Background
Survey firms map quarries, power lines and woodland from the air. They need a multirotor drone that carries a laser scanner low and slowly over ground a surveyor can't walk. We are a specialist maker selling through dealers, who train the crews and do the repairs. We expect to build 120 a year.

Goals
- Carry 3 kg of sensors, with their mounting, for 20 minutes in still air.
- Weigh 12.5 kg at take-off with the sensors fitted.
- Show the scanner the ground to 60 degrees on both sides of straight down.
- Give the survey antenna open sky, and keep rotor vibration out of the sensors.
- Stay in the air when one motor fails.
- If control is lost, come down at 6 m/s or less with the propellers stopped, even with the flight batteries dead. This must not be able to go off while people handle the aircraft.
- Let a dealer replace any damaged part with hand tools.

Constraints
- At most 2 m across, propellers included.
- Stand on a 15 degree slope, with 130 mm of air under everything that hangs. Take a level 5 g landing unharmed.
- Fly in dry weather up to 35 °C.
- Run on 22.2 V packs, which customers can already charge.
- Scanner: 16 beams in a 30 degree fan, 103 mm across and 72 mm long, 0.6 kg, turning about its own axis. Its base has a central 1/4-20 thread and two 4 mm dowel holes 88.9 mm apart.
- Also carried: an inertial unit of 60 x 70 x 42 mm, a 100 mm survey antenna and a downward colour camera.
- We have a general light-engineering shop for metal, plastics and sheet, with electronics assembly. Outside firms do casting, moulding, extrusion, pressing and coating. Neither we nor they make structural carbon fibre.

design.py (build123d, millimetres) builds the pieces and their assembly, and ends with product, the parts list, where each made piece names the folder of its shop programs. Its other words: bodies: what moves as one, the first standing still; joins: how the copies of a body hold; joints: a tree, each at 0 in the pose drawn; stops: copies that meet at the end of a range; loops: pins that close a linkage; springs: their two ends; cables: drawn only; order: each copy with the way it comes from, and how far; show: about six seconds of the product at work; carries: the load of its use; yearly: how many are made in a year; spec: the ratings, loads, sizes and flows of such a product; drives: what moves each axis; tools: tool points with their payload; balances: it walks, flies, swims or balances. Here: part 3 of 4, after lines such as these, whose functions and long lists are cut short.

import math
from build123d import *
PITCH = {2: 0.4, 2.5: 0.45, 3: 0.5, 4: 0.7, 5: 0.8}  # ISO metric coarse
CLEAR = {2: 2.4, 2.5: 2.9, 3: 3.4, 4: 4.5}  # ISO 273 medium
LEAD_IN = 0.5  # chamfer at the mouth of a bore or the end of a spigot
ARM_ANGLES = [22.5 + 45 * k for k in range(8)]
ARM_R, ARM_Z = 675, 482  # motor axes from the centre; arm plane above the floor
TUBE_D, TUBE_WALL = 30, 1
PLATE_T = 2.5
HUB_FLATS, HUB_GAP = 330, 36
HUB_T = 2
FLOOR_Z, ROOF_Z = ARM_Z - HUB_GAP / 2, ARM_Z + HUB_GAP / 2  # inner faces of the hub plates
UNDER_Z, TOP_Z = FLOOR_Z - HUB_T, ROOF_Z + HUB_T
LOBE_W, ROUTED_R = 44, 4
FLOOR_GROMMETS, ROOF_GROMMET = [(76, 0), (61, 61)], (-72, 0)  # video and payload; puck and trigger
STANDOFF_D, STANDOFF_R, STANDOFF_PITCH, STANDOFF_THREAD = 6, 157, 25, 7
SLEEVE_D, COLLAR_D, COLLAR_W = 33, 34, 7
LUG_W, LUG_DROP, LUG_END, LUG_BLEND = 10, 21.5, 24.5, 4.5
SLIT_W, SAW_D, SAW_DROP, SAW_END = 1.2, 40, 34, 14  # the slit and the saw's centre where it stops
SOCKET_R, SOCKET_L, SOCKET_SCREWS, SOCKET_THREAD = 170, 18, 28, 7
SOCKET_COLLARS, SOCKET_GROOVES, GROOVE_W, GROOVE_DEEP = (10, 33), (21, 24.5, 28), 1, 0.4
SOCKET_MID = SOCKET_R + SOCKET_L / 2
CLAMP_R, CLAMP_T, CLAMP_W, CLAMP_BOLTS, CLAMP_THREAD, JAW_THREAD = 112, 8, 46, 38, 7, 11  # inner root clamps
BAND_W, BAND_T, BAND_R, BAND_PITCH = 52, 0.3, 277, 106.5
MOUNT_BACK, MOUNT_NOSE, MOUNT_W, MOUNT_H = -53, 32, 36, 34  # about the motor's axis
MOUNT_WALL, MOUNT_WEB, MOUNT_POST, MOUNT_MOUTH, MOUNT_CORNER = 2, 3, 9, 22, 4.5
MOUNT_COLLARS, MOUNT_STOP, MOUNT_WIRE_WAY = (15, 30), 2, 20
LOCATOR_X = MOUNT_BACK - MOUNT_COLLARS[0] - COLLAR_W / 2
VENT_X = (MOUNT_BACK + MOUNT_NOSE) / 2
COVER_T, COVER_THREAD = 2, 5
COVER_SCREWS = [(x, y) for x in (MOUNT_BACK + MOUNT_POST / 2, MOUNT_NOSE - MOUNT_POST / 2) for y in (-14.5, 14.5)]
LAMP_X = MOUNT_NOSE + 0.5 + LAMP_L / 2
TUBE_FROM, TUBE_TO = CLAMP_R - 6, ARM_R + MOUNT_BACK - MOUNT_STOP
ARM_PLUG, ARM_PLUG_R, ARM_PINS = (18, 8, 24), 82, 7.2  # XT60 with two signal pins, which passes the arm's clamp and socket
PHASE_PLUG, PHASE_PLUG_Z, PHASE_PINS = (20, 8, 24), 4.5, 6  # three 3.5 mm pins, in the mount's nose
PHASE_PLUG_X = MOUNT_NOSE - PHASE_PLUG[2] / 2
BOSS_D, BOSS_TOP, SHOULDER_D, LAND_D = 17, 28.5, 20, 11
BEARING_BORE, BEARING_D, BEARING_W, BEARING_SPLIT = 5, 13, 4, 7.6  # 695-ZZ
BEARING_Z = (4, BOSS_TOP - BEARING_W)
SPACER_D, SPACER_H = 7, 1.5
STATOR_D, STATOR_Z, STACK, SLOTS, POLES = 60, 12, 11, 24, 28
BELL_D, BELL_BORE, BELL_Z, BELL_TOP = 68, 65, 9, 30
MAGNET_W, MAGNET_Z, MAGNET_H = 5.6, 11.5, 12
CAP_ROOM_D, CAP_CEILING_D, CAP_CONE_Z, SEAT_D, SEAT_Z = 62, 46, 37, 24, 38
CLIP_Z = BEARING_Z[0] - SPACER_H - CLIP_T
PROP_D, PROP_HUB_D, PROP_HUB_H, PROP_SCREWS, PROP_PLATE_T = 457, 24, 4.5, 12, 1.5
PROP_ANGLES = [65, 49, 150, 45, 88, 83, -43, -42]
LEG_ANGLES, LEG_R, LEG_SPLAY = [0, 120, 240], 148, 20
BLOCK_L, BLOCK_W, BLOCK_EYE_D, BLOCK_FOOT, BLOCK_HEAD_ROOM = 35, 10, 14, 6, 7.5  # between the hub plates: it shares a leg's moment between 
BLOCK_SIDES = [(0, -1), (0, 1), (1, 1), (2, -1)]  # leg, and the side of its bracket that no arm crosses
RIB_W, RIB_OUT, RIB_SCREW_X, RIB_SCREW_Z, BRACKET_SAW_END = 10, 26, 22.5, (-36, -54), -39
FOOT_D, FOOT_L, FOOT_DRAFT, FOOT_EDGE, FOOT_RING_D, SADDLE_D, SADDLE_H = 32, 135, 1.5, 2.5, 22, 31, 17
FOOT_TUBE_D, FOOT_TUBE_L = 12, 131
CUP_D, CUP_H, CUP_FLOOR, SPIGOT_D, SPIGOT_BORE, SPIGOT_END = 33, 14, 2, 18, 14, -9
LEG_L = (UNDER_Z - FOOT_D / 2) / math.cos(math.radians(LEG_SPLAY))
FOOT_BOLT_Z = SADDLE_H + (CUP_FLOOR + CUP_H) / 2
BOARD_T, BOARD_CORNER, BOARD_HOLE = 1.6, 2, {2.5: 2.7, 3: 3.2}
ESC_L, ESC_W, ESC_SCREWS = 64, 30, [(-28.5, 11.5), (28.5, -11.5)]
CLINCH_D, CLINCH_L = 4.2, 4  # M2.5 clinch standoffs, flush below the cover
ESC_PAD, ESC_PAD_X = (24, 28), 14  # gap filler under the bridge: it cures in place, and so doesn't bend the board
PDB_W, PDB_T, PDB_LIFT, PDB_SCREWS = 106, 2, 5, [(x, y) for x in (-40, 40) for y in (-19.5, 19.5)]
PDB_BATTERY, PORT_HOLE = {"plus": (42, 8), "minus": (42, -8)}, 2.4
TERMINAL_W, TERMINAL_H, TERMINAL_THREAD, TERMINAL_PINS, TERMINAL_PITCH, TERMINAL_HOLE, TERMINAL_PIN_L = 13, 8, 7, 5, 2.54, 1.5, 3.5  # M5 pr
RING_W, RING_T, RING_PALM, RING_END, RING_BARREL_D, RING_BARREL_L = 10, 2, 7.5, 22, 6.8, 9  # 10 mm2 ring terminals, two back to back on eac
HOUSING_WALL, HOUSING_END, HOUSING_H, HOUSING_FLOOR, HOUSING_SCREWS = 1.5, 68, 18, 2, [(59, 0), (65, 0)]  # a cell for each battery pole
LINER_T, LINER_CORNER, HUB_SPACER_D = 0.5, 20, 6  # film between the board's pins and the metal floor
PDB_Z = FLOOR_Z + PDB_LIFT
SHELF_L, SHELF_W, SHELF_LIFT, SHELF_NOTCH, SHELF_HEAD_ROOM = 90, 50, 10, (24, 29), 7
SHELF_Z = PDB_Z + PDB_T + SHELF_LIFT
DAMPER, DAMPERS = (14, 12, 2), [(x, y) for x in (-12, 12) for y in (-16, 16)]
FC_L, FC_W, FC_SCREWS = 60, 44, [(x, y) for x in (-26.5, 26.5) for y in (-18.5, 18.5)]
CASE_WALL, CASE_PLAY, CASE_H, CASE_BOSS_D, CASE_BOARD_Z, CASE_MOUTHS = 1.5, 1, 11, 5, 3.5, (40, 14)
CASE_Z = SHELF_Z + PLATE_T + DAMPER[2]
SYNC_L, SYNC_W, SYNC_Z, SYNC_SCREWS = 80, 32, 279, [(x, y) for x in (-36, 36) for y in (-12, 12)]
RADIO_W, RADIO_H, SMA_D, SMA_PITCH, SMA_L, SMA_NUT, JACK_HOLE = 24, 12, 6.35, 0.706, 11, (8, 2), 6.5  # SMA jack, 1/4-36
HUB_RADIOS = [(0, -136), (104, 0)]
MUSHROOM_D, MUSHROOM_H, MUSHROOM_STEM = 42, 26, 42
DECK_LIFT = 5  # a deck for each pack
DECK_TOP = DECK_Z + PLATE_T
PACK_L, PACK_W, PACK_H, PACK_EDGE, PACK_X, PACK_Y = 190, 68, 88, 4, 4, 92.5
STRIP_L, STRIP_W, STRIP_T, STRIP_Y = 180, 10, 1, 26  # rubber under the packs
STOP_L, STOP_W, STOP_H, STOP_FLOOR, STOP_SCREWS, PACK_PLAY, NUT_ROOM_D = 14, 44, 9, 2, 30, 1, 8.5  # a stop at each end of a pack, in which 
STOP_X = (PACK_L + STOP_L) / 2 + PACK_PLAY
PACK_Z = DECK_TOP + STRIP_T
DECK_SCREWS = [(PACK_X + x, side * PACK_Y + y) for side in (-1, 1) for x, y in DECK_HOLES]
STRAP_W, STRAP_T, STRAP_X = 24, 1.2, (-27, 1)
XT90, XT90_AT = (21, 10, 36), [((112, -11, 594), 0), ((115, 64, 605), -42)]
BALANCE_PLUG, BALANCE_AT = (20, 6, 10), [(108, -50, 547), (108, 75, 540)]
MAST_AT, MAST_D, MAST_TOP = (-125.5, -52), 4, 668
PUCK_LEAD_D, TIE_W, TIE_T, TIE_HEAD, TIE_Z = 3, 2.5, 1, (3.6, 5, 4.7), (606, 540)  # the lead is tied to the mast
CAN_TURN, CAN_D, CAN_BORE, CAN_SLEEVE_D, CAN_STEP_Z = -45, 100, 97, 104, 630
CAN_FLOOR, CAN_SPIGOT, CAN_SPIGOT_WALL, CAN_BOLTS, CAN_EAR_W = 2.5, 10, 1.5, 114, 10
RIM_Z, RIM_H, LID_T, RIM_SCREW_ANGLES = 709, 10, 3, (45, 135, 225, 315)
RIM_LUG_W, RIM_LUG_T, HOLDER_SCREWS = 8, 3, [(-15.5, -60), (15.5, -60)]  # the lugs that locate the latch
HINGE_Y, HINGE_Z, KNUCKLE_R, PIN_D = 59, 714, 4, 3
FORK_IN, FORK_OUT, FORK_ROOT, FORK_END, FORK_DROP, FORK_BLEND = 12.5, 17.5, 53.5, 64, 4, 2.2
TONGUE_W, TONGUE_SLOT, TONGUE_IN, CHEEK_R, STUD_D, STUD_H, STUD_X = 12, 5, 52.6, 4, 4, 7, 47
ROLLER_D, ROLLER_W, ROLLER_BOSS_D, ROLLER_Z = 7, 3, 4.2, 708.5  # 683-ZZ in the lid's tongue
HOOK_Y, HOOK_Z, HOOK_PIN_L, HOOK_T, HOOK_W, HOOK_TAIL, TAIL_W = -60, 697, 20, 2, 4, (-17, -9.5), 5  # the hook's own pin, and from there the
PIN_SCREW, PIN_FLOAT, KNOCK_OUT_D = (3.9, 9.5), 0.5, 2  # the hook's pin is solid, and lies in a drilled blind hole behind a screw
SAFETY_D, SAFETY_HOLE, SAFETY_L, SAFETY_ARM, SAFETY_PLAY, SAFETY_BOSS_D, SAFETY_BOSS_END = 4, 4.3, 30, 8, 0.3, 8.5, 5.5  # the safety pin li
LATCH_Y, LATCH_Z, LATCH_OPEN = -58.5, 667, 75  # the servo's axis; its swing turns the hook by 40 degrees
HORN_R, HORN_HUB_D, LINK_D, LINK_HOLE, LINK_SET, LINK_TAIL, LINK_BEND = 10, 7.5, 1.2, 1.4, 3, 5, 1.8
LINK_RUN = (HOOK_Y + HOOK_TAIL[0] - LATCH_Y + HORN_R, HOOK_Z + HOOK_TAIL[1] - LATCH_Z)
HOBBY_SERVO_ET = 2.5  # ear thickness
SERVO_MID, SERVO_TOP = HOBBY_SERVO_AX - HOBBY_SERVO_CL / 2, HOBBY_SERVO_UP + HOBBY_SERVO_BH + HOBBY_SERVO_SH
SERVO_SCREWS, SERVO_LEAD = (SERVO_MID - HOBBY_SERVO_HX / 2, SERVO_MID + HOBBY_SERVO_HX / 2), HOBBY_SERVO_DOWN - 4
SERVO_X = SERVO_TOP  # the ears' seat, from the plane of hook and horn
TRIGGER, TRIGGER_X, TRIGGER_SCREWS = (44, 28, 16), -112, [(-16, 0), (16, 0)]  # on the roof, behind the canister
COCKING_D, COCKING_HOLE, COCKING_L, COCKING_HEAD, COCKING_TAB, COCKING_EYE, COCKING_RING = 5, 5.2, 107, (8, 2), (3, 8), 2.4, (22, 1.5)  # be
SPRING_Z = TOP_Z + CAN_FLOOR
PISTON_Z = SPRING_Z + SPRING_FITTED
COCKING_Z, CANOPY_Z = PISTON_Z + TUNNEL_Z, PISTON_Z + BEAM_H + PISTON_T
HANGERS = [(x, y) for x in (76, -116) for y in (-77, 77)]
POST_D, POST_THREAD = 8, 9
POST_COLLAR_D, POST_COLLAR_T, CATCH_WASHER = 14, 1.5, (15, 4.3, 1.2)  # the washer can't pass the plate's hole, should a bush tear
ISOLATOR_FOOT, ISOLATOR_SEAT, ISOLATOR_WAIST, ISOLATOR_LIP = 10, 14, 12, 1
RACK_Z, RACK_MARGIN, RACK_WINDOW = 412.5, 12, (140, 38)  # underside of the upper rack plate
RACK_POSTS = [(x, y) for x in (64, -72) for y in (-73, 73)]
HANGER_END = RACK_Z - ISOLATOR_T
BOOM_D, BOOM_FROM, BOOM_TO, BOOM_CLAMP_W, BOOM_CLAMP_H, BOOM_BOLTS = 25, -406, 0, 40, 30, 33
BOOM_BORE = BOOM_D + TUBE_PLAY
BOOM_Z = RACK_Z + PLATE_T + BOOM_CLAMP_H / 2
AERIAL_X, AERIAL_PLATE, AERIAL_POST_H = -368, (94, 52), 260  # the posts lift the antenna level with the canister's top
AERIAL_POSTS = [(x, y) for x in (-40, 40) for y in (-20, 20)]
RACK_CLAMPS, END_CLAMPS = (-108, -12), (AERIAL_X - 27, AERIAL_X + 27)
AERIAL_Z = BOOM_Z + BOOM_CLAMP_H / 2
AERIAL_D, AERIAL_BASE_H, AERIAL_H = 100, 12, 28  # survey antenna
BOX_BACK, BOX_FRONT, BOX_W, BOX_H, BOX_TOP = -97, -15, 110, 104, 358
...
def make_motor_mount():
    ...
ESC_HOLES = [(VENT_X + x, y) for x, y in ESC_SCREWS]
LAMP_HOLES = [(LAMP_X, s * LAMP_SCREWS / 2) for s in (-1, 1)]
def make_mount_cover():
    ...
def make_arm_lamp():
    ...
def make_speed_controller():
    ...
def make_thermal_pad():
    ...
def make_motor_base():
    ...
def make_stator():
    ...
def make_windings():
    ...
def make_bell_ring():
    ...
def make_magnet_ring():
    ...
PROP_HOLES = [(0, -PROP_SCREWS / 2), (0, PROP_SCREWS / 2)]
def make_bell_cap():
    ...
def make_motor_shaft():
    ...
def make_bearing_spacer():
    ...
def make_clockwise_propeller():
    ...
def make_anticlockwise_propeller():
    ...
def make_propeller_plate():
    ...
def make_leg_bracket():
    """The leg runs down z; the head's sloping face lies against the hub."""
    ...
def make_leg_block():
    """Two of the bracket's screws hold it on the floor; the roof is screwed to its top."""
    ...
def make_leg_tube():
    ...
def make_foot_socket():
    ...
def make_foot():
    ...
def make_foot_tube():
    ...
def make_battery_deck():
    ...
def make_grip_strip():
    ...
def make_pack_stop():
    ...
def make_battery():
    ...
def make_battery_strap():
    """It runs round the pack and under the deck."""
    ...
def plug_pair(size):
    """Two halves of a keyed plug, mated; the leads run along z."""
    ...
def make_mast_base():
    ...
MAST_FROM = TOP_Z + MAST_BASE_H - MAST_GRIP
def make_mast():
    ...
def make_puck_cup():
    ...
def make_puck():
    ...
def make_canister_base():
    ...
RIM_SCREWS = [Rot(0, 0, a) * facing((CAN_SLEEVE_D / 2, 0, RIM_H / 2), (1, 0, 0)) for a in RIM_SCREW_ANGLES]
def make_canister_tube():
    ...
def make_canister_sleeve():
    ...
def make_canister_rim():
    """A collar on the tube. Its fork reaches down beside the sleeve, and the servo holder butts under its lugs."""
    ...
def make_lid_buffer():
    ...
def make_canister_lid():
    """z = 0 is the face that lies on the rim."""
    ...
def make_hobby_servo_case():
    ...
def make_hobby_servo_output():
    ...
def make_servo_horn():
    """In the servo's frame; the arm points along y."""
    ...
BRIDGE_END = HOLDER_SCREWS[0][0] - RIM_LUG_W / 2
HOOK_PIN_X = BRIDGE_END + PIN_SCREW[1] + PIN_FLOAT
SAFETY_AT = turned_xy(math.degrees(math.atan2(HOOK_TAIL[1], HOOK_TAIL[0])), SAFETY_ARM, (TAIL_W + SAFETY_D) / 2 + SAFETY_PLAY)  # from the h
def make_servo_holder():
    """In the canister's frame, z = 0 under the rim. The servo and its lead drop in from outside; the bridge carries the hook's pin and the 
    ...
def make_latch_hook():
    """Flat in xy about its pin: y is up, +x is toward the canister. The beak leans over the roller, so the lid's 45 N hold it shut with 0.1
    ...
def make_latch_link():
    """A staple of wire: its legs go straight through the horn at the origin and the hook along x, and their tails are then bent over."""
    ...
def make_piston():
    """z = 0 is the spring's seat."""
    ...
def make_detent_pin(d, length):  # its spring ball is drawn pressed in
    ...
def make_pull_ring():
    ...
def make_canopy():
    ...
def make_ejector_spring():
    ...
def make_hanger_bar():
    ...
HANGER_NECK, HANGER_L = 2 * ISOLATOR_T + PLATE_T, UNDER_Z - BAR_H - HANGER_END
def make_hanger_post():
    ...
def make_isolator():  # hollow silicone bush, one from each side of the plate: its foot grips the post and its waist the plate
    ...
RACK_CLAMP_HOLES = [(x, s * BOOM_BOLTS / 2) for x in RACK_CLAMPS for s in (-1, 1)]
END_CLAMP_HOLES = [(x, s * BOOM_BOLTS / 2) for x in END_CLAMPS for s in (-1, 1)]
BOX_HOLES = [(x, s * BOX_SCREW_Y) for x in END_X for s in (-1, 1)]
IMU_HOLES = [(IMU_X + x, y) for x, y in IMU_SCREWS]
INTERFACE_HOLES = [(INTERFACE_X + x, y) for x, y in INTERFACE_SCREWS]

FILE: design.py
def make_upper_rack_plate():
    (front, side), back = HANGERS[1], HANGERS[2][0]
    with BuildPart() as plate:
        with BuildSketch():
            with Locations(((front + back) / 2, 0)):
                RectangleRounded(front - back + 2 * RACK_MARGIN, 2 * (side + RACK_MARGIN), RACK_MARGIN)
                with GridLocations(0, side + RACK_MARGIN - 4, 1, 2):
                    RectangleRounded(*RACK_WINDOW, RACK_MARGIN, mode=Mode.SUBTRACT)
            with Locations(HUB_RADIOS[1]):  # room for the mushroom antenna
                Circle(MUSHROOM_D / 2 + 3, mode=Mode.SUBTRACT)
        extrude(amount=PLATE_T)
        with Locations(*HANGERS):
            Hole(ISOLATOR_WAIST / 2)
        with Locations(*RACK_POSTS):
            Hole(CLEAR[4] / 2)
        with Locations(*RACK_CLAMP_HOLES):
            Hole(CLEAR[3] / 2)
    return plate.part


RACK_POST_L = RACK_Z - BOX_TOP - PLATE_T


def make_rack_post():
    return post(POST_D, RACK_POST_L, 4, POST_THREAD)


def make_lower_rack_plate():
    with BuildPart() as plate:
        with BuildSketch() as outline:
            with Locations((BOX_BACK, 0)):
                RectangleRounded(SHELF_FRONT - BOX_BACK, BOX_W, ROUTED_R, align=(Align.MIN, Align.CENTER))
            for x, y in RACK_POSTS:
                root = (min(x, SHELF_FRONT - 2 * RACK_EAR), math.copysign(BOX_W / 2 - RACK_EAR, y))
                SlotCenterPoint(((x + root[0]) / 2, (y + root[1]) / 2), (x, y), RACK_EAR)
            fillet([v for v in outline.vertices() if abs(abs(v.Y) - BOX_W / 2) < 0.01 and BOX_BACK + 2 * ROUTED_R < v.X < SHELF_FRONT - ROUTED_R - 0.1], ROUTED_R)
            with Locations((CABLE_SLOT[0], 0)):
                RectangleRounded(*CABLE_SLOT[1:], ROUTED_R, mode=Mode.SUBTRACT)
        extrude(amount=PLATE_T)
        with Locations(*RACK_POSTS):
            Hole(CLEAR[4] / 2)
        with Locations(*BOX_HOLES, *IMU_HOLES, *INTERFACE_HOLES):
            Hole(CLEAR[3] / 2)
    return plate.part


def make_boom():
    return tube(BOOM_D, BOOM_D - 2 * TUBE_WALL, BOOM_TO - BOOM_FROM)


def make_boom_clamp():
    """The boom lies along x; the bolt at +y draws the slit shut."""
    with BuildPart() as clamp:
        with BuildSketch(Plane.YZ) as profile:
            Rectangle(BOOM_CLAMP_W, BOOM_CLAMP_H)
            chamfer(profile.vertices(), LEAD_IN)
            Circle(BOOM_BORE / 2, mode=Mode.SUBTRACT)
            Rectangle(BOOM_CLAMP_W, SLIT_W, align=(Align.MIN, Align.CENTER), mode=Mode.SUBTRACT)
        extrude(amount=CLAMP_T / 2, both=True)
        with Locations(facing((CLAMP_T / 2, 0, 0), (1, 0, 0))):
            add(lead_in(BOOM_BORE), mode=Mode.SUBTRACT)
        with Locations((0, -BOOM_BOLTS / 2), (0, BOOM_BOLTS / 2)):
            Hole(CLEAR[3] / 2)
    return clamp.part


def make_antenna_plate():
    with BuildPart() as plate:
        with BuildSketch():
            RectangleRounded(*AERIAL_PLATE, ROUTED_R)
            RectangleRounded(36, 28, 2 * ROUTED_R, mode=Mode.SUBTRACT)
        extrude(amount=PLATE_T)
        with Locations(*AERIAL_POSTS, *[(x - AERIAL_X, y) for x, y in END_CLAMP_HOLES]):
            Hole(CLEAR[3] / 2)
    return plate.part


def make_antenna_post():
    return post(STANDOFF_D, AERIAL_POST_H, 3, STANDOFF_THREAD)


def make_survey_antenna():
    r = AERIAL_D / 2
    with BuildPart() as antenna:
        with BuildSketch(Plane.XZ):
            with BuildLine():
                Polyline((0, AERIAL_H), (0, 0), (r, 0), (r, 3), (r - 10, 3), (r - 10, AERIAL_BASE_H))
                ThreePointArc((r - 10, AERIAL_BASE_H), (r / 2, AERIAL_H - 5), (0, AERIAL_H))
            make_face()
        revolve()
        Cylinder(5.5, 12, align=HIGH)  # TNC jack
        with Locations(*AERIAL_POSTS):
            Hole(CLEAR[3] / 2)
    return antenna.part


# ================================================================ payload box and sensors
def end_plate():
    """Front or back of the box: x across, y up, its inner face at z = 0, with the threads in its four edges."""
    with BuildPart() as plate:
        Box(END_W, BOX_H, END_T, align=LOW)
        for s in (-1, 1):
            with Locations(*[facing((s * END_W / 2, t * BOX_SCREW_Z, END_T / 2), (s, 0, 0)) for t in (-1, 1)],
                           *[facing((t * BOX_SCREW_Y, s * BOX_H / 2, END_T / 2), (0, s, 0)) for t in (-1, 1)]):
                add(tapped(3, BOX_THREAD), mode=Mode.SUBTRACT)
    return plate.part


BACK_HOLES = [(x, y + COMPUTER_Z - BOX_Z) for x, y in COMPUTER_SCREWS] + [(x, y + SYNC_Z - BOX_Z) for x, y in SYNC_SCREWS]


FINS_W = (FINS - 1) * FIN_PITCH + FIN_T


def pad_seat():
    with BuildSketch() as seat:
        with Locations((0, COMPUTER_Z - BOX_Z)):
            RectangleRounded(COMPUTER_PAD[0] + 2, COMPUTER_PAD[1] + 2, ROUTED_R)
    return seat.sketch


def sync_pocket():
    """Room under the synchroniser, which lies on the corners that stay."""
    x, y = SYNC_SCREWS[-1]
    with BuildSketch() as pocket:
        with Locations((0, SYNC_Z - BOX_Z)):
            RectangleRounded(2 * x - 9, 2 * y + 7, ROUTED_R)
            RectangleRounded(END_W - 14, 2 * y - 9, ROUTED_R)
    return pocket.sketch


def make_box_back():
    """The computer's heat sink; its fins stand upright, outside the box."""
    with BuildPart() as back:
        add(end_plate())
        Box(FINS_W, BOX_H, END_T + FIN_OUT, align=LOW)
        with Locations((0, 0, END_T - FIN_SUNK)):
            with GridLocations(FIN_PITCH, 0, FINS - 1, 1):
                Box(FIN_PITCH - FIN_T, BOX_H, FIN_SUNK + FIN_OUT, align=LOW, mode=Mode.SUBTRACT)
        extrude(pad_seat(), COMPUTER_PAD_T, mode=Mode.SUBTRACT)
        extrude(sync_pocket(), END_POCKET, mode=Mode.SUBTRACT)
        with Locations(*BACK_HOLES):
            Hole(1.25)  # M2.5
    return back.part


def make_computer_pad():
    with BuildPart() as pad:
        with BuildSketch():
            RectangleRounded(*COMPUTER_PAD, ROUTED_R)
        extrude(amount=-COMPUTER_PAD_T)
    return pad.part


NOSE_TOP, NOSE_Y = LIDAR_X - BOX_FRONT + END_T, LIDAR_Z - BOX_Z
DOWELS = [(s * LIDAR_DOWELS / 2, NOSE_Y) for s in (-1, 1)]


def nose_room():
    with BuildSketch() as room:
        with Locations((0, NOSE_Y)):
            Circle(NOSE_D / 2 - NOSE_WALL)
            Rectangle(LIDAR_DOWELS - 10, NOSE_D, mode=Mode.INTERSECT)  # metal stays behind the dowels
        fillet(room.vertices().filter_by(lambda v: abs(v.X) > LIDAR_DOWELS / 2 - 6), 8)
    return room.sketch


def make_lidar_bracket():
    with BuildPart() as bracket:
        add(end_plate())
        with Locations((0, NOSE_Y)):
            Cylinder(NOSE_D / 2, NOSE_TOP, align=LOW)
            Hole(LIDAR_HOLE / 2)
        extrude(nose_room(), NOSE_TOP - NOSE_FLOOR, mode=Mode.SUBTRACT)
        with Locations(*[(x, y, NOSE_TOP) for x, y in DOWELS]):
            Hole(DOWEL_D / 2, DOWEL_DEEP)
            Hole(DOWEL_D / 2 - 0.1, DOWEL_DEEP + 0.6)
    return bracket.part


SIDE_SCREWS = [(x - BOX_X, s * BOX_SCREW_Z) for x in END_X for s in (-1, 1)]
JACK_AT, JACK_SEAT_D = (BOX_X - DATA_RADIO_AT[0], DATA_RADIO_AT[1] - BOX_Z), 14


def side_pockets():
    """Four pockets that leave a rim and a cross of ribs."""
    length, high = BOX_L - 2 * SIDE_RIM, BOX_H - 2 * SIDE_RIM
    with BuildSketch() as pockets:
        Rectangle(length, high)
        for s in (-1, 1):
            Rectangle(2 * BOX_H, SIDE_RIB, rotation=s * math.degrees(math.atan2(high, length)), mode=Mode.SUBTRACT)
        fillet(pockets.vertices(), 3.2)
    return pockets.sketch


def make_box_side():
    with BuildPart() as side:
        Box(BOX_L, BOX_H, SIDE_T, align=LOW)
        extrude(side_pockets().moved(Pos(0, 0, SIDE_T)), -SIDE_POCKET, mode=Mode.SUBTRACT)
        with Locations(*SIDE_SCREWS):
            Hole(CLEAR[3] / 2)
    return side.part


def make_radio_side():
    with BuildPart() as side:
        add(make_box_side())
        with Locations((*JACK_AT, SIDE_T)):
            CounterBoreHole(JACK_HOLE / 2, JACK_SEAT_D / 2, SIDE_POCKET)
    return side.part


TRAY_L, TRAY_W = BOX_L + 2 * TRAY_PROUD, BOX_W + 2 * TRAY_PROUD
CAMERA_HOLES = [(CAMERA_X + x, y) for x, y in CAMERA_SCREWS]


def tray_room():
    with BuildSketch() as room:
        RectangleRounded(TRAY_L - 2 * TRAY_WALL, 2 * BOX_SCREW_Y - 10, ROUTED_R + 0.5)
        RectangleRounded(BOX_L - 2 * END_T - 4, TRAY_W - 2 * TRAY_WALL - 2, ROUTED_R + 0.5)
    return room.sketch

def make_camera_tray():
    with BuildPart() as tray:
        with BuildSketch():
            RectangleRounded(TRAY_L, TRAY_W, 2)
        extrude(amount=TRAY_FLOOR)  # it stands out as a flange on both sides
        with BuildSketch():
            RectangleRounded(TRAY_L, BOX_W, 2)
        extrude(amount=TRAY_H)
        extrude(tray_room().moved(Pos(0, 0, TRAY_FLOOR)), TRAY_H, mode=Mode.SUBTRACT)
        with Locations(*[(x - BOX_X, y) for x, y in BOX_HOLES + CAMERA_HOLES]):
            Hole(CLEAR[3] / 2)
        with Locations((CAMERA_X - BOX_X, 0)):
            Hole(LENS_D / 2 + 1)
        with BuildSketch(Plane.YZ.offset(TRAY_L / 2)):  # air ways
            with Locations((-TRAY_SLOT_Y, TRAY_H / 2), (TRAY_SLOT_Y, TRAY_H / 2)):
                SlotOverall(*TRAY_SLOT)
        extrude(amount=-2 * TRAY_WALL, mode=Mode.SUBTRACT)
        with Locations(facing((TRAY_L / 2, 0, EYE_Z - TRAY_Z), (1, 0, 0))):
            Hole(1.5, 2 * TRAY_WALL)  # M3
    return tray.part


def make_tether_eye():
    with BuildPart() as eye:
        with BuildSketch() as outline:
            with Locations((0, -EYE_L / 2)):
                SlotCenterToCenter(EYE_L, EYE_W, rotation=90)
            with Locations((0, -EYE_L)):
                Circle(EYE_D / 2)
                Circle(EYE_HOLE / 2, mode=Mode.SUBTRACT)
            with Locations((0, -EYE_L / 2)):
                SlotOverall(10, 3, rotation=90, mode=Mode.SUBTRACT)
            Circle(CLEAR[3] / 2, mode=Mode.SUBTRACT)
        extrude(amount=COVER_T)
    return eye.part


LIDAR_ROOM_D, SPINDLE_D, SPINDLE_TOP = LIDAR_D - 8, 16, 40


def make_lidar_base():
    with BuildPart() as base:
        revolve(half_section((0, 0), (LIDAR_D / 2 - 1, 0), (LIDAR_D / 2, 1), (LIDAR_D / 2, LIDAR_BASE), (LIDAR_ROOM_D / 2, LIDAR_BASE), (LIDAR_ROOM_D / 2, 12),
                             (SPINDLE_D / 2, 12), (SPINDLE_D / 2, SPINDLE_TOP), (0, SPINDLE_TOP)))
        Hole(LIDAR_THREAD / 2, 8)
        with Locations((-LIDAR_DOWELS / 2, 0), (LIDAR_DOWELS / 2, 0)):
            Hole(DOWEL_D / 2 + 0.05, 5.5)
    return base.part


def make_lidar_window():
    return tube(LIDAR_D - 1.5, LIDAR_ROOM_D, LIDAR_L - LIDAR_BASE - LIDAR_CAP)


def make_lidar_cap():
    with BuildPart() as cap:
        Cylinder(LIDAR_D / 2, LIDAR_CAP, align=LOW)
        fillet(cap.edges().sort_by(Axis.Z)[-1], 1.5)
        Hole(LIDAR_ROOM_D / 2, LIDAR_CAP - 3)
    return cap.part


def make_lidar_head():
    with BuildPart() as head:
        with Locations((0, 0, 14)):
            Cylinder(LIDAR_ROOM_D / 2 - 2, LIDAR_L - 20, align=LOW)
        Hole(SPINDLE_D / 2 + 0.03, SPINDLE_TOP)
        with Locations(*[facing((x, LIDAR_ROOM_D / 2, (LIDAR_L + 3) / 2), (0, 1, 0)) for x in (-15, 15)]):
            Hole(13, 16)  # sending and receiving lenses
    return head.part


def sensor_box(size, screws):
    with BuildPart() as box:
        Box(*size, align=LOW)
        fillet(box.edges().filter_by(Axis.Z), 4)
        chamfer(box.edges().group_by(Axis.Z)[-1], 1)
        with Locations(*screws):
            Hole(1.5, 7)
    return box.part


def make_computer():
    """It stands on its heat spreader; module and carrier are one block"""
    with BuildPart() as computer:
        add(bare_board(COMPUTER_L, COMPUTER_W, COMPUTER_SCREWS, BOARD_HOLE[2.5], SPREADER_T))
        Box(COMPUTER_L - 17, COMPUTER_W, COMPUTER_H, align=LOW)
    return computer.part


def make_synchroniser():
    return bare_board(SYNC_L, SYNC_W, SYNC_SCREWS, BOARD_HOLE[2.5])


def make_camera():
    with BuildPart() as camera:
        add(sensor_box((CAMERA_W, CAMERA_W, CAMERA_H), CAMERA_SCREWS))
        Cylinder(LENS_D / 2, LENS_L, align=HIGH)
        with Locations((0, 0, -LENS_L)):
            Hole(LENS_D / 2 - 2, 1)
    return camera.part


# ================================================================ where each copy stands
ARM = [Rot(0, 0, a) * Pos(0, 0, ARM_Z) for a in ARM_ANGLES]
MOUNT = [arm * Pos(ARM_R, 0, 0) for arm in ARM]
COVER = [mount * Pos(0, 0, -MOUNT_H / 2 - COVER_T) for mount in MOUNT]
MOTOR = [mount * Pos(0, 0, MOUNT_H / 2) for mount in MOUNT]
ROTOR = [motor * Rot(0, 0, blade - a) for motor, blade, a in zip(MOTOR, PROP_ANGLES, ARM_ANGLES)]
ESC = [cover * Pos(VENT_X, 0, CLINCH_L) for cover in COVER]
LEG = [Rot(0, 0, a) * Pos(LEG_R, 0, UNDER_Z) * Rot(0, -LEG_SPLAY, 0) for a in LEG_ANGLES]
FOOT = [leg * Pos(0, 0, -LEG_L) for leg in LEG]
CAN = Rot(0, 0, CAN_TURN)
RIM = CAN * Pos(0, 0, RIM_Z)
SERVO = CAN * facing((SERVO_X, LATCH_Y, LATCH_Z), (-1, 0, 0), DOWN)
HOOK = CAN * facing((0, HOOK_Y, HOOK_Z), (1, 0, 0), (0, 1, 0))
LINK = CAN * facing((0, LATCH_Y - HORN_R, LATCH_Z), (1, 0, 0), (0, *LINK_RUN))
COCKING = facing((-CAN_D / 2, 0, COCKING_Z), (-1, 0, 0), UP)
SAFETY = CAN * facing((BRIDGE_END, HOOK_Y + SAFETY_AT[0], HOOK_Z + SAFETY_AT[1]), (-1, 0, 0), UP)
DECKS = [Pos(PACK_X, s * PACK_Y, DECK_TOP) for s in (-1, 1)]
PDB_TOP = PDB_Z + PDB_T
RING_Z = PDB_TOP + TERMINAL_H + RING_T
BACK = facing((BOX_BACK + END_T, 0, BOX_Z), (-1, 0, 0), (0, -1, 0))
FRONT = facing((BOX_FRONT - END_T, 0, BOX_Z), (1, 0, 0), (0, 1, 0))
SIDES = [facing((BOX_X, s * END_W / 2, BOX_Z), (0, s, 0), (-s, 0, 0)) for s in (-1, 1)]
LIDAR = FRONT * Pos(0, NOSE_Y, NOSE_TOP)
COMPUTER, SYNC = (facing((BOX_BACK + END_T, 0, z), (1, 0, 0), (0, 1, 0)) for z in (COMPUTER_Z, SYNC_Z))
RADIOS = [*[Pos(*p, FLOOR_Z) for p in HUB_RADIOS], facing((DATA_RADIO_AT[0], END_W / 2, DATA_RADIO_AT[1]), (0, -1, 0), UP)]
JACK_WALLS = [HUB_T, HUB_T, SIDE_T - SIDE_POCKET]
JACK_TIP = Pos(0, 0, 6 - SMA_L)
PACKS = [Pos(PACK_X, s * PACK_Y, PACK_Z + PACK_H / 2) for s in (-1, 1)]
EYE = facing((BOX_FRONT + TRAY_PROUD, 0, EYE_Z), (1, 0, 0), (0, 1, 0))
XT90S = [Pos(*p) * Rot(lean, 0, 0) * Rot(0, 0, 90) for p, lean in XT90_AT]


def each(frames, *places):
    return [frame * place for frame in frames for place in places]


def above(points, z):
    """Screws whose heads bear from above at z, or anything that stands there."""
    return [Pos(x, y, z) for x, y in points]


def below(points, z):
    return [Pos(x, y, z) * FLIP for x, y in points]


def bands(arms):
    return each([ARM[k] for k in arms], *[facing((BAND_R + i * BAND_PITCH, 0, 0), (1, 0, 0)) for i in range(3)])


def pinch_screws(collars):
    return [facing((x + COLLAR_W / 2, LUG_W / 2, -LUG_DROP), (0, 1, 0)) for x in collars]


ORANGE_ARMS, RED_ARMS = (0, 7), (3, 4)
AERIAL_HOLES = [(AERIAL_X + x, y) for x, y in AERIAL_POSTS]
AERIAL_TOP = AERIAL_Z + PLATE_T + AERIAL_POST_H
PLACES = {
    # hub
    "Lower hub plate": [Pos(0, 0, UNDER_Z)],
    "Upper hub plate": [Pos(0, 0, ROOF_Z)],
    "Hub standoff": above(STANDOFFS, FLOOR_Z),
    "Lower hub screw": below(STANDOFFS + SOCKET_HOLES + CLAMP_HOLES, UNDER_Z),
    "Upper hub screw": above(STANDOFFS + SOCKET_HOLES + CLAMP_HOLES, TOP_Z),
    "Root clamp": each(ARM, Pos(CLAMP_R, 0, 0)),
    "Clamp bolt": below(PINCH_HOLES, UNDER_Z),
    "Grommet": above(FLOOR_GROMMETS, UNDER_Z) + above([ROOF_GROMMET], ROOF_Z),
    "Floor liner": [Pos(0, 0, FLOOR_Z)],
    "Board spacer": above(PDB_SCREWS, FLOOR_Z),
    "Distribution board": [Pos(0, 0, PDB_Z)],
    "Battery terminal": above(PDB_BATTERY.values(), PDB_TOP),
    "Ring terminal": below(PDB_BATTERY.values(), RING_Z) + above(PDB_BATTERY.values(), RING_Z),
    "Terminal screw": above(PDB_BATTERY.values(), RING_Z + RING_T),
    "Terminal housing": [Pos(0, 0, PDB_TOP)],
    "Terminal cover": [Pos(0, 0, PDB_TOP + HOUSING_H)],
    "Terminal cover screw": above(HOUSING_SCREWS, PDB_TOP + HOUSING_H + HOUSING_WALL),
    "Shelf spacer": above(PDB_SCREWS, PDB_TOP),
    "Stack screw": below(PDB_SCREWS, UNDER_Z),
    "Controller shelf": [Pos(0, 0, SHELF_Z)],
    "Shelf screw": above(PDB_SCREWS, SHELF_Z + PLATE_T),
    "Damping pad": above(DAMPERS, SHELF_Z + PLATE_T),
    "Controller case": [Pos(0, 0, CASE_Z)],
    "Flight controller": [Pos(0, 0, CASE_Z + CASE_BOARD_Z)],
    "Controller lid": [Pos(0, 0, CASE_Z + CASE_H)],
    "Case screw": below(FC_SCREWS, CASE_Z),
    "Control radio": RADIOS[:1],
    "Video transmitter": RADIOS[1:2],
    "Data radio": RADIOS[2:],
    "Jack nut": [radio * Pos(0, 0, -wall) * FLIP for radio, wall in zip(RADIOS, JACK_WALLS)],
    "Control whip": [RADIOS[0] * JACK_TIP],
    "Mushroom antenna": [RADIOS[1] * JACK_TIP],
    "Data whip": [RADIOS[2] * JACK_TIP],
    # arms
    "Arm socket": each(ARM, Pos(SOCKET_R, 0, 0)),
    "Arm tube": each(ARM, Pos(TUBE_FROM, 0, 0)),
    "Arm bush": each(ARM, facing((TUBE_FROM, 0, 0), (-1, 0, 0))),
    "Arm plug": each(ARM, facing((ARM_PLUG_R, 0, 0), (1, 0, 0), (0, 1, 0))),
    "Cross washer": each(ARM, facing((SOCKET_MID, HUB_GAP / 2, 0), (0, 1, 0))),
    "Cross bolt": each(ARM, facing((SOCKET_MID, HUB_GAP / 2 + 0.8, 0), (0, 1, 0))),
    "Cross nut": each(ARM, facing((SOCKET_MID, -HUB_GAP / 2, 0), (0, -1, 0))),
    "Socket pinch screw": each(each(ARM, Pos(SOCKET_R + SOCKET_L, 0, 0)), *pinch_screws(SOCKET_COLLARS)),
    "Orange band": bands(ORANGE_ARMS),
    "Red band": bands(RED_ARMS),
    "Motor mount": MOUNT,
    "Mount pinch screw": each(each(MOUNT, Pos(MOUNT_BACK, 0, 0) * Rot(0, 0, 180)), *pinch_screws(MOUNT_COLLARS)),
    "Locating screw": each(MOUNT, Pos(LOCATOR_X, 0, COLLAR_D / 2)),
    "Mount cover": COVER,
    "Cover screw": each(COVER, *below(COVER_SCREWS, 0)),
    "Arm lamp": each(COVER, Pos(LAMP_X, 0, COVER_T)),
    "Lamp screw": each(COVER, *below(LAMP_HOLES, 0)),
    "Controller standoff": each(COVER, *above(ESC_HOLES, 0)),
    "Thermal pad": each(COVER, Pos(VENT_X + ESC_PAD_X, 0, COVER_T)),
    "Speed controller": ESC,
    "Controller screw": each(ESC, *above(ESC_SCREWS, BOARD_T)),
    "Phase plug": each(MOUNT, facing((PHASE_PLUG_X, 0, PHASE_PLUG_Z), (1, 0, 0), (0, 1, 0))),
    # motors
    "Motor base": MOTOR,
    "Motor screw": each(MOTOR, *below(MOTOR_SCREWS, -MOUNT_WEB)),
    "Stator": each(MOTOR, Pos(0, 0, STATOR_Z)),
    "Windings": each(MOTOR, Pos(0, 0, STATOR_Z)),
    "Bearing outer ring": each(MOTOR, *[Pos(0, 0, z) for z in BEARING_Z]),
    "Bearing inner ring": each(ROTOR, *[Pos(0, 0, z) for z in BEARING_Z]),
    "Bearing spacer": each(ROTOR, Pos(0, 0, BEARING_Z[0] - SPACER_H), Pos(0, 0, BOSS_TOP)),
    "Circlip": each(ROTOR, Pos(0, 0, CLIP_Z)),
    "Motor shaft": ROTOR,
    "Bell cap": ROTOR,
    "Bell ring": each(ROTOR, Pos(0, 0, BELL_Z)),
    "Magnet ring": each(ROTOR, Pos(0, 0, MAGNET_Z)),
    "Clockwise propeller": each(ROTOR[0::2], Pos(0, 0, SEAT_Z)),
    "Anticlockwise propeller": each(ROTOR[1::2], Pos(0, 0, SEAT_Z)),
    "Propeller plate": each(ROTOR, Pos(0, 0, SEAT_Z + PROP_HUB_H)),
    "Propeller screw": each(ROTOR, *above(PROP_HOLES, SEAT_Z + PROP_HUB_H + PROP_PLATE_T)),
    # legs
    "Bare leg bracket": LEG[:1],
    "Black leg bracket": LEG[1:],
    "Bracket screw": above([p for p in LEG_HOLES if p not in BLOCK_HOLES], FLOOR_Z),
    "Leg block": [Rot(0, 0, LEG_ANGLES[k]) * Pos(LEG_R + BLOCK_X, side * BLOCK_Y, ARM_Z) for k, side in BLOCK_SIDES],
    "Block screw": above(BLOCK_HOLES, FLOOR_Z + BLOCK_FOOT),
    "Block top screw": above(BLOCK_TOPS, TOP_Z),
    "Leg pinch screw": each(LEG, *[facing((RIB_SCREW_X, -RIB_W / 2, z), (0, -1, 0)) for z in RIB_SCREW_Z]),
    "Leg tube": each(FOOT, Pos(0, 0, SADDLE_H + CUP_FLOOR)),
    "Foot socket": FOOT,
    "Foot": FOOT,
    "Foot tube": each(FOOT, facing((0, -FOOT_TUBE_L / 2, 0), (0, 1, 0))),
    "Foot bolt": each(FOOT, facing((CUP_D / 2, 0, FOOT_BOLT_Z), (1, 0, 0))),
    "Foot nut": each(FOOT, facing((-CUP_D / 2, 0, FOOT_BOLT_Z), (-1, 0, 0))),
    # batteries and mast
    "Deck spacer": above(DECK_SCREWS, TOP_Z),
    "Battery deck": each(DECKS, Pos(0, 0, -PLATE_T)),
    "Grip strip": each(DECKS, Pos(0, -STRIP_Y), Pos(0, STRIP_Y)),
    "Pack stop": each(DECKS, Pos(STOP_X, 0), Pos(-STOP_X, 0)),
    "Deck screw": below(DECK_SCREWS, ROOF_Z),
    "Deck nut": above(DECK_SCREWS, DECK_TOP + STOP_FLOOR),
    "Silver battery": PACKS[:1],
    "Black battery": PACKS[1:],
    "Battery strap": each(PACKS, *[Pos(x - PACK_X, 0, 0) for x in STRAP_X]),
    "Cord grip": above(GRIPS, TOP_Z),
    "Battery plug": XT90S,
    "Balance plug": [Pos(*p) * Rot(0, 0, 90) for p in BALANCE_AT],
    "Mast base": above([MAST_AT], TOP_Z),
    "Mast screw": below([MAST_AT], ROOF_Z),
    "Mast": above([MAST_AT], MAST_FROM),
    "Lead tie": [Pos(*MAST_AT, z) for z in TIE_Z],
    "Puck cup": above([MAST_AT], MAST_TOP),
    "Satellite puck": above([MAST_AT], MAST_TOP),
    # canister
    "Canister base": [Pos(0, 0, TOP_Z)],
    "Canister screw": above(CAN_HOLES, TOP_Z + CAN_FLOOR),
    "Canister nut": below(CAN_HOLES, ROOF_Z),
    "Canister tube": [Pos(0, 0, SPRING_Z)],
    "Canister sleeve": [Pos(0, 0, CAN_STEP_Z)],
    "Canister rim": [RIM],
    "Rim screw": each([RIM], *RIM_SCREWS),
    "Lid buffer": [RIM * facing((0, FORK_ROOT, -FORK_DROP / 2), (0, 1, 0), (1, 0, 0))],
    "Canister lid": [RIM * Pos(0, 0, RIM_H)],
    "Latch roller": [CAN * facing((-ROLLER_W / 2, HOOK_Y, ROLLER_Z), (1, 0, 0))],
    "Roller screw": [CAN * facing((TONGUE_W / 2, HOOK_Y, ROLLER_Z), (1, 0, 0))],
    "Roller nut": [CAN * facing((-TONGUE_W / 2, HOOK_Y, ROLLER_Z), (-1, 0, 0))],
    "Hinge pin": [CAN * facing((-FORK_OUT, HINGE_Y, HINGE_Z), (1, 0, 0))],
    "Ejector spring": [Pos(0, 0, SPRING_Z)],
    "Piston": [Pos(0, 0, PISTON_Z)],
    "Cocking pin": [COCKING],
    "Cocking ring": [COCKING],
    "Canopy": [Pos(0, 0, CANOPY_Z)],
    "Servo holder": [RIM],
    "Holder screw": each([RIM], *above(HOLDER_SCREWS, RIM_LUG_T)),
    "Servo case": [SERVO],
    "Servo output": [SERVO],
    "Servo screw": each([SERVO], *[Pos(x, 0, HOBBY_SERVO_ET) for x in SERVO_SCREWS]),
    "Servo horn": [SERVO],
    "Horn screw": [SERVO * Pos(0, 0, SERVO_TOP + HOOK_T / 2)],
    "Latch hook": [HOOK * Pos(0, 0, -HOOK_T / 2)],
    "Hook pin": [HOOK * Pos(0, 0, HOOK_PIN_X)],
    "Hook pin screw": [HOOK * Pos(0, 0, BRIDGE_END) * FLIP],
    "Safety pin": [SAFETY],
    "Safety ring": [SAFETY],
    "Latch link": [LINK],
    "Parachute trigger": [Pos(TRIGGER_X, 0, TOP_Z)],
    "Trigger screw": below(TRIGGER_HOLES, ROOF_Z),
    # rack and boom
    "Hanger bar": [Pos(0, 0, UNDER_Z) * bar for bar in BARS],
    "Bar screw": above(BAR_HOLES, FLOOR_Z),
    "Hanger post": above(HANGERS, HANGER_END),
    "Hanger screw": above(HANGERS, FLOOR_Z),
    "Isolator": below(HANGERS, HANGER_END + HANGER_NECK) + above(HANGERS, HANGER_END),
    "Isolator washer": below(HANGERS, HANGER_END),
    "Isolator screw": below(HANGERS, HANGER_END - CATCH_WASHER[2]),
    "Upper rack plate": [Pos(0, 0, RACK_Z)],
    "Rack post": above(RACK_POSTS, BOX_TOP + PLATE_T),
    "Rack screw": below(RACK_POSTS, BOX_TOP) + above(RACK_POSTS, RACK_Z + PLATE_T),
    "Lower rack plate": [Pos(0, 0, BOX_TOP)],
    "Boom": [facing((BOOM_FROM, 0, BOOM_Z), (1, 0, 0))],
    "Boom bush": [facing((x, 0, BOOM_Z), (way, 0, 0)) for x, way in ((BOOM_FROM, -1), (BOOM_TO, 1))],
    "Boom clamp": [Pos(x, 0, BOOM_Z) for x in RACK_CLAMPS + END_CLAMPS],
    "Boom bolt": above(RACK_CLAMP_HOLES, AERIAL_Z) + above(END_CLAMP_HOLES, AERIAL_Z + PLATE_T),
    "Boom nut": below(RACK_CLAMP_HOLES, RACK_Z) + below(END_CLAMP_HOLES, BOOM_Z - BOOM_CLAMP_H / 2),
    "Antenna plate": [Pos(AERIAL_X, 0, AERIAL_Z)],
    "Antenna post": above(AERIAL_HOLES, AERIAL_Z + PLATE_T),
    "Antenna screw": below(AERIAL_HOLES, AERIAL_Z) + above(AERIAL_HOLES, AERIAL_TOP + 3),
    "Survey antenna": [Pos(AERIAL_X, 0, AERIAL_TOP)],
    # payload
    "Box back": [BACK],
    "Lidar bracket": [FRONT],
    "Box side": SIDES[:1],
    "Radio side": SIDES[1:],
    "Side screw": each(SIDES, *above(SIDE_SCREWS, SIDE_T)),
    "Box screw": above(BOX_HOLES, BOX_TOP + PLATE_T),
    "Camera tray": [Pos(BOX_X, 0, TRAY_Z)],
    "Tray screw": below(BOX_HOLES, TRAY_Z),
    "Tether eye": [EYE],
    "Eye screw": [EYE * Pos(0, 0, COVER_T)],
    "Camera": [Pos(CAMERA_X, 0, TRAY_Z + TRAY_FLOOR)],
    "Camera screw": below(CAMERA_HOLES, TRAY_Z),
    "Computer": [COMPUTER],
    "Synchroniser": [SYNC],
    "Computer pad": [COMPUTER],
    "Computer screw": each([COMPUTER], *above(COMPUTER_SCREWS, SPREADER_T)),
    "Board screw": each([SYNC], *above(SYNC_SCREWS, BOARD_T)),
    "Lidar base": [LIDAR],
    "Lidar window": [LIDAR * Pos(0, 0, LIDAR_BASE)],
    "Lidar cap": [LIDAR * Pos(0, 0, LIDAR_L - LIDAR_CAP)],
    "Lidar head": [LIDAR],
    "Lidar dowel": each([FRONT], *above(DOWELS, NOSE_TOP - DOWEL_DEEP)),
    "Lidar screw": [LIDAR * Pos(0, 0, -NOSE_FLOOR) * FLIP],
    "Inertial unit": [Pos(IMU_X, 0, BOX_TOP + PLATE_T)],
    "Inertial plug": [Pos(IMU_X - 20, -(IMU[1] + IMU_PLUG[1]) / 2, BOX_TOP + 28)],
    "Lidar interface": [Pos(INTERFACE_X, 0, BOX_TOP + PLATE_T)],
    "Sensor screw": below(IMU_HOLES + INTERFACE_HOLES, BOX_TOP),
    "Payload plug": [facing(PAYLOAD_PLUG_AT, (0, 1, 0), UP)],
    "Sensor plug": [Pos(*SENSOR_PLUG_AT) * Rot(0, 0, 45)],
    "Video plug": [facing(VIDEO_PLUG_AT, (1, 0, 0), (0, 1, 0))],
}


def placed(name, piece):
    return [place * piece for place in PLACES[name]]


if __name__ == "__main__":
    assembly = Compound(children=[
        *placed("Lower hub plate", make_lower_hub_plate()),  # Lower hub plate
        *placed("Upper hub plate", make_upper_hub_plate()),  # Upper hub plate
        *placed("Hub standoff", make_hub_standoff()),  # Hub standoff
        *placed("Lower hub screw", make_button_screw(3, 8)),  # Lower hub screw
        *placed("Upper hub screw", make_button_screw(3, 8)),  # Upper hub screw
        *placed("Root clamp", make_root_clamp()),  # Root clamp
        *placed("Clamp bolt", make_cap_screw(3, 30)),  # Clamp bolt
        *placed("Grommet", make_grommet()),  # Grommet
        *placed("Floor liner", make_floor_liner()),  # Floor liner
        *placed("Board spacer", tube(HUB_SPACER_D, 3.2, PDB_LIFT)),  # Board spacer
        *placed("Distribution board", make_distribution_board()),  # Distribution board
        *placed("Battery terminal", make_battery_terminal()),  # Battery terminal
        *placed("Ring terminal", make_ring_terminal()),  # Ring terminal
        *placed("Terminal screw", make_button_screw(5, 10)),  # Terminal screw
        *placed("Terminal housing", make_terminal_housing()),  # Terminal housing
        *placed("Terminal cover", make_terminal_cover()),  # Terminal cover
        *placed("Terminal cover screw", make_tapping_screw(2.2, 9.5)),  # Terminal cover screw
        *placed("Shelf spacer", tube(HUB_SPACER_D, 3, SHELF_LIFT)),  # Shelf spacer
        *placed("Stack screw", make_cap_screw(3, 14)),  # Stack screw
        *placed("Controller shelf", make_controller_shelf()),  # Controller shelf
        *placed("Shelf screw", make_button_screw(3, 6)),  # Shelf screw
        *placed("Damping pad", make_damping_pad()),  # Damping pad
        *placed("Controller case", make_controller_case()),  # Controller case
        *placed("Flight controller", make_flight_controller()),  # Flight controller
        *placed("Controller lid", make_controller_lid()),  # Controller lid
        *placed("Case screw", make_tapping_screw(2.2, 9.5)),  # Case screw
        *placed("Control radio", make_radio()),  # Control radio
        *placed("Video transmitter", make_radio()),  # Video transmitter
        *placed("Data radio", make_radio()),  # Data radio
        *placed("Jack nut", make_jack_nut()),  # Jack nut
        *placed("Control whip", make_control_whip()),  # Control whip
        *placed("Mushroom antenna", make_mushroom_antenna()),  # Mushroom antenna
        *placed("Data whip", make_data_whip()),  # Data whip
        *placed("Arm socket", make_arm_socket()),  # Arm socket
        *placed("Arm tube", make_arm_tube()),  # Arm tube

        *placed("Arm bush", make_tube_bush(TUBE_D, 22)),  # Arm bush
        *placed("Arm plug", plug_pair(ARM_PLUG)),  # Arm plug
        *placed("Cross washer", tube(9, 3.2, 0.8)),  # Cross washer
        *placed("Cross bolt", make_cap_screw(3, 45)),  # Cross bolt
        *placed("Cross nut", make_lock_nut()),  # Cross nut
        *placed("Socket pinch screw", make_cap_screw(2.5, 10)),  # Socket pinch screw
        *placed("Orange band", make_marker_band()),  # Orange band
        *placed("Red band", make_marker_band()),  # Red band
        *placed("Motor mount", make_motor_mount()),  # Motor mount
        *placed("Mount pinch screw", make_cap_screw(2.5, 10)),  # Mount pinch screw
        *placed("Locating screw", make_cap_screw(2.5, 4)),  # Locating screw
        *placed("Mount cover", make_mount_cover()),  # Mount cover
        *placed("Cover screw", make_button_screw(2.5, 6)),  # Cover screw
        *placed("Arm lamp", make_arm_lamp()),  # Arm lamp
        *placed("Lamp screw", make_button_screw(2.5, 6)),  # Lamp screw
        *placed("Controller standoff", tube(CLINCH_D, 2.5, CLINCH_L)),  # Controller standoff
        *placed("Thermal pad", make_thermal_pad()),  # Thermal pad
        *placed("Speed controller", make_speed_controller()),  # Speed controller
        *placed("Controller screw", make_cap_screw(2.5, 5)),  # Controller screw
        *placed("Phase plug", plug_pair(PHASE_PLUG)),  # Phase plug
        *placed("Motor base", make_motor_base()),  # Motor base
        *placed("Motor screw", make_cap_screw(3, 8)),  # Motor screw
        *placed("Stator", make_stator()),  # Stator
        *placed("Windings", make_windings()),  # Windings
        *placed("Bearing outer ring", tube(BEARING_D, BEARING_SPLIT + 0.1, BEARING_W)),  # Bearing outer ring
        *placed("Bearing inner ring", tube(BEARING_SPLIT, BEARING_BORE, BEARING_W)),  # Bearing inner ring
        *placed("Bearing spacer", make_bearing_spacer()),  # Bearing spacer
        *placed("Circlip", make_circlip()),  # Circlip
        *placed("Motor shaft", make_motor_shaft()),  # Motor shaft
        *placed("Bell cap", make_bell_cap()),  # Bell cap
        *placed("Bell ring", make_bell_ring()),  # Bell ring
        *placed("Magnet ring", make_magnet_ring()),  # Magnet ring
        *placed("Clockwise propeller", make_clockwise_propeller()),  # Clockwise propeller
        *placed("Anticlockwise propeller", make_anticlockwise_propeller()),  # Anticlockwise propeller
        *placed("Propeller plate", make_propeller_plate()),  # Propeller plate
        *placed("Propeller screw", make_button_screw(3, 12)),  # Propeller screw
        *placed("Bare leg bracket", make_leg_bracket()),  # Bare leg bracket
        *placed("Black leg bracket", make_leg_bracket()),  # Black leg bracket
        *placed("Bracket screw", make_button_screw(4, 10)),  # Bracket screw
        *placed("Leg block", make_leg_block()),  # Leg block
        *placed("Block screw", make_cap_screw(4, 16)),  # Block screw
        *placed("Block top screw", make_button_screw(4, 10)),  # Block top screw
        *placed("Leg pinch screw", make_cap_screw(3, 10)),  # Leg pinch screw
        *placed("Leg tube", make_leg_tube()),  # Leg tube
        *placed("Foot socket", make_foot_socket()),  # Foot socket
        *placed("Foot", make_foot()),  # Foot
        *placed("Foot tube", make_foot_tube()),  # Foot tube
        *placed("Foot bolt", make_cap_screw(3, 40)),  # Foot bolt
        *placed("Foot nut", make_lock_nut()),  # Foot nut
        *placed("Deck spacer", tube(HUB_SPACER_D, 3, DECK_LIFT)),  # Deck spacer
        *placed("Battery deck", make_battery_deck()),  # Battery deck
        *placed("Grip strip", make_grip_strip()),  # Grip strip
        *placed("Pack stop", make_pack_stop()),  # Pack stop
        *placed("Deck screw", make_button_screw(3, 16)),  # Deck screw
        *placed("Deck nut", make_lock_nut()),  # Deck nut
        *placed("Silver battery", make_battery()),  # Silver battery
        *placed("Black battery", make_battery()),  # Black battery
        *placed("Battery strap", make_battery_strap()),  # Battery strap
        *placed("Cord grip", make_cord_grip()),  # Cord grip
        *placed("Battery plug", plug_pair(XT90)),  # Battery plug
        *placed("Balance plug", block(BALANCE_PLUG, 0.5)),  # Balance plug
        *placed("Mast base", make_mast_base()),  # Mast base
        *placed("Mast screw", make_button_screw(4, 8)),  # Mast screw
        *placed("Mast", make_mast()),  # Mast
        *placed("Lead tie", make_cable_tie()),  # Lead tie
        *placed("Puck cup", make_puck_cup()),  # Puck cup
        *placed("Satellite puck", make_puck()),  # Satellite puck
        *placed("Canister base", make_canister_base()),  # Canister base
        *placed("Canister screw", make_button_screw(3, 8)),  # Canister screw
        *placed("Canister nut", make_roof_nut()),  # Canister nut
        *placed("Canister tube", make_canister_tube()),  # Canister tube
        *placed("Canister sleeve", make_canister_sleeve()),  # Canister sleeve
        *placed("Canister rim", make_canister_rim()),  # Canister rim
        *placed("Rim screw", make_button_screw(2.5, 3)),  # Rim screw
        *placed("Lid buffer", make_lid_buffer()),  # Lid buffer
        *placed("Canister lid", make_canister_lid()),  # Canister lid
        *placed("Latch roller", tube(ROLLER_D, 3, ROLLER_W)),  # Latch roller
        *placed("Roller screw", make_button_screw(3, 16)),  # Roller screw
        *placed("Roller nut", make_lock_nut()),  # Roller nut
        *placed("Hinge pin", make_spring_pin(PIN_D, 2 * FORK_OUT)),  # Hinge pin
        *placed("Ejector spring", make_ejector_spring()),  # Ejector spring
        *placed("Piston", make_piston()),  # Piston
        *placed("Cocking pin", make_detent_pin(COCKING_D, COCKING_L)),  # Cocking pin
        *placed("Cocking ring", make_pull_ring()),  # Cocking ring
        *placed("Canopy", make_canopy()),  # Canopy
        *placed("Servo holder", make_servo_holder()),  # Servo holder
        *placed("Holder screw", make_tapping_screw(2.9, 9.5)),  # Holder screw
        *placed("Servo case", make_hobby_servo_case()),  # Servo case
        *placed("Servo output", make_hobby_servo_output()),  # Servo output
        *placed("Servo screw", make_tapping_screw(2, 8)),  # Servo screw
        *placed("Servo horn", make_servo_horn()),  # Servo horn
        *placed("Horn screw", make_cap_screw(2, 4)),  # Horn screw
        *placed("Latch hook", make_latch_hook()),  # Latch hook
        *placed("Hook pin", make_dowel(PIN_D, HOOK_PIN_L)),  # Hook pin
        *placed("Hook pin screw", make_tapping_screw(*PIN_SCREW)),  # Hook pin screw
        *placed("Safety pin", make_detent_pin(SAFETY_D, SAFETY_L)),  # Safety pin
        *placed("Safety ring", make_pull_ring()),  # Safety ring
        *placed("Latch link", make_latch_link()),  # Latch link
        *placed("Parachute trigger", sensor_box(TRIGGER, TRIGGER_SCREWS)),  # Parachute trigger
        *placed("Trigger screw", make_button_screw(3, 8)),  # Trigger screw
        *placed("Hanger bar", make_hanger_bar()),  # Hanger bar
        *placed("Bar screw", make_button_screw(3, 8)),  # Bar screw
        *placed("Hanger post", make_hanger_post()),  # Hanger post
        *placed("Hanger screw", make_button_screw(4, 20)),  # Hanger screw
        *placed("Isolator", make_isolator()),  # Isolator
        *placed("Isolator washer", tube(*CATCH_WASHER)),  # Isolator washer
        *placed("Isolator screw", make_button_screw(4, 8)),  # Isolator screw
        *placed("Upper rack plate", make_upper_rack_plate()),  # Upper rack plate
        *placed("Rack post", make_rack_post()),  # Rack post
        *placed("Rack screw", make_button_screw(4, 10)),  # Rack screw
        *placed("Lower rack plate", make_lower_rack_plate()),  # Lower rack plate
        *placed("Boom", make_boom()),  # Boom
        *placed("Boom bush", make_tube_bush(BOOM_D, 8)),  # Boom bush
        *placed("Boom clamp", make_boom_clamp()),  # Boom clamp
        *placed("Boom bolt", make_cap_screw(3, 40)),  # Boom bolt
        *placed("Boom nut", make_lock_nut()),  # Boom nut
        *placed("Antenna plate", make_antenna_plate()),  # Antenna plate
        *placed("Antenna post", make_antenna_post()),  # Antenna post
        *placed("Antenna screw", make_button_screw(3, 8)),  # Antenna screw
        *placed("Survey antenna", make_survey_antenna()),  # Survey antenna
        *placed("Box back", make_box_back()),  # Box back
        *placed("Lidar bracket", make_lidar_bracket()),  # Lidar bracket
        *placed("Box side", make_box_side()),  # Box side
        *placed("Radio side", make_radio_side()),  # Radio side
        *placed("Side screw", make_button_screw(3, 8)),  # Side screw
        *placed("Box screw", make_button_screw(3, 8)),  # Box screw
        *placed("Camera tray", make_camera_tray()),  # Camera tray
        *placed("Tray screw", make_button_screw(3, 20)),  # Tray screw
        *placed("Tether eye", make_tether_eye()),  # Tether eye
        *placed("Eye screw", make_button_screw(3, 6)),  # Eye screw
        *placed("Camera", make_camera()),  # Camera
        *placed("Camera screw", make_button_screw(3, 6)),  # Camera screw
        *placed("Computer", make_computer()),  # Computer
        *placed("Computer pad", make_computer_pad()),  # Computer pad
        *placed("Computer screw", make_cap_screw(2.5, 12)),  # Computer screw
        *placed("Synchroniser", make_synchroniser()),  # Synchroniser
        *placed("Board screw", make_cap_screw(2.5, 6)),  # Board screw
        *placed("Lidar base", make_lidar_base()),  # Lidar base
        *placed("Lidar window", make_lidar_window()),  # Lidar window
        *placed("Lidar cap", make_lidar_cap()),  # Lidar cap
        *placed("Lidar head", make_lidar_head()),  # Lidar head
        *placed("Lidar dowel", make_dowel(DOWEL_D, 10)),  # Lidar dowel
        *placed("Lidar screw", make_cap_screw(LIDAR_THREAD, 9.5)),  # Lidar screw
        *placed("Inertial unit", sensor_box(IMU, IMU_SCREWS)),  # Inertial unit
        *placed("Inertial plug", block(IMU_PLUG, 2)),  # Inertial plug
        *placed("Lidar interface", sensor_box(INTERFACE, INTERFACE_SCREWS)),  # Lidar interface
        *placed("Sensor screw", make_button_screw(3, 8)),  # Sensor screw
        *placed("Payload plug", plug_pair(PAYLOAD_PLUG)),  # Payload plug
        *placed("Sensor plug", plug_pair(SENSOR_PLUG)),  # Sensor plug
        *placed("Video plug", plug_pair(VIDEO_PLUG)),  # Video plug
    ])


# ================================================================ the product
def made(folder, material, finish, **more):
    return {"folder": folder, "material": material, "finish": finish, **more}


def bought(name, material, finish, grams, **more):
    return {"bought": name, "material": material, "finish": finish, "grams": grams, **more}


def standard(name, finish="blackened steel"):
    return {"bought": name, "finish": finish}


def thread(d, start, end, male=False, pitch=None):
    return {"male": male, "d": d, "pitch": pitch or PITCH[d], "from": list(start), "to": list(end)}


def holes(d, points, depth):
    return [thread(d, (x, y, 0), (x, y, depth)) for x, y in points]


ALU, ALU_HARD, ALU_SHEET, LAMINATE = "aluminium 6061-T6", "aluminium 7075-T6", "aluminium 5052-H32", "phenolic laminate"
BLACK, BRIGHT, CARBON, STEEL = "#1b1b1d anodised", "aluminium", "#1f1f21 plastic", "stainless steel"
LIDAR_UNIT, SERVO_UNIT = "16-beam spinning lidar 103 x 72, 12 V 8 W, with its spindle motor, IP67", "hobby servo micro 13 g, metal gears, 0.18 N m"
MOTOR_UNIT, PACK = "frameless brushless motor, outer rotor, stator 60 x 11, 24 slots, 28 poles, 22.2 V, 320 KV, 600 W", "lithium polymer battery pack 6S 22.2 V 16 Ah 15 C, with protection and thermistor"
IMU_UNIT = "survey inertial unit with satellite receiver, 12 V 3 W"
PIN_UNIT, PROPELLER = "detent pin 5 x 100 with ring, stainless, 12 kN double shear", "carbon propeller 18 x 6.1 inch, balanced, 4 bore, two M3 holes 12 apart"
SAFETY_UNIT = "detent pin 4 x 25 with ring, stainless, 7 kN double shear"
JACK = [thread(SMA_D, (0, 0, 0), (0, 0, -SMA_L), True, SMA_PITCH)]
PLUG = [thread(SMA_D, (0, 0, 0), (0, 0, -6), False, SMA_PITCH)]

PIECES = {
    "Lower hub plate": made("lower_hub_plate", ALU_HARD, BLACK),
    "Upper hub plate": made("upper_hub_plate", ALU_HARD, BLACK),
    "Hub standoff": made("hub_standoff", ALU, BRIGHT),
    "Root clamp": made("root_clamp", ALU, BLACK),
    "Distribution board": made("distribution_board", "FR4", "green"),
    "Floor liner": made("floor_liner", "PET", "black plastic"),
    "Terminal housing": made("terminal_housing", "PA12", "black plastic"),
    "Terminal cover": made("terminal_cover", "PA12", "black plastic"),
    "Controller shelf": made("controller_shelf", LAMINATE, CARBON),
    "Damping pad": made("damping_pad", "foam", "grey foam"),
    "Controller case": made("controller_case", "PA12", "black plastic"),
    "Flight controller": made("flight_controller", "FR4", "green"),
    "Controller lid": made("controller_lid", "PA12", "black plastic"),
    "Arm socket": made("arm_socket", ALU, BLACK),
    "Arm tube": made("arm_tube", ALU, "#29292b anodised"),
    "Motor mount": made("motor_mount", ALU, BLACK),
    "Mount cover": made("mount_cover", ALU_SHEET, "#3a332e anodised"),
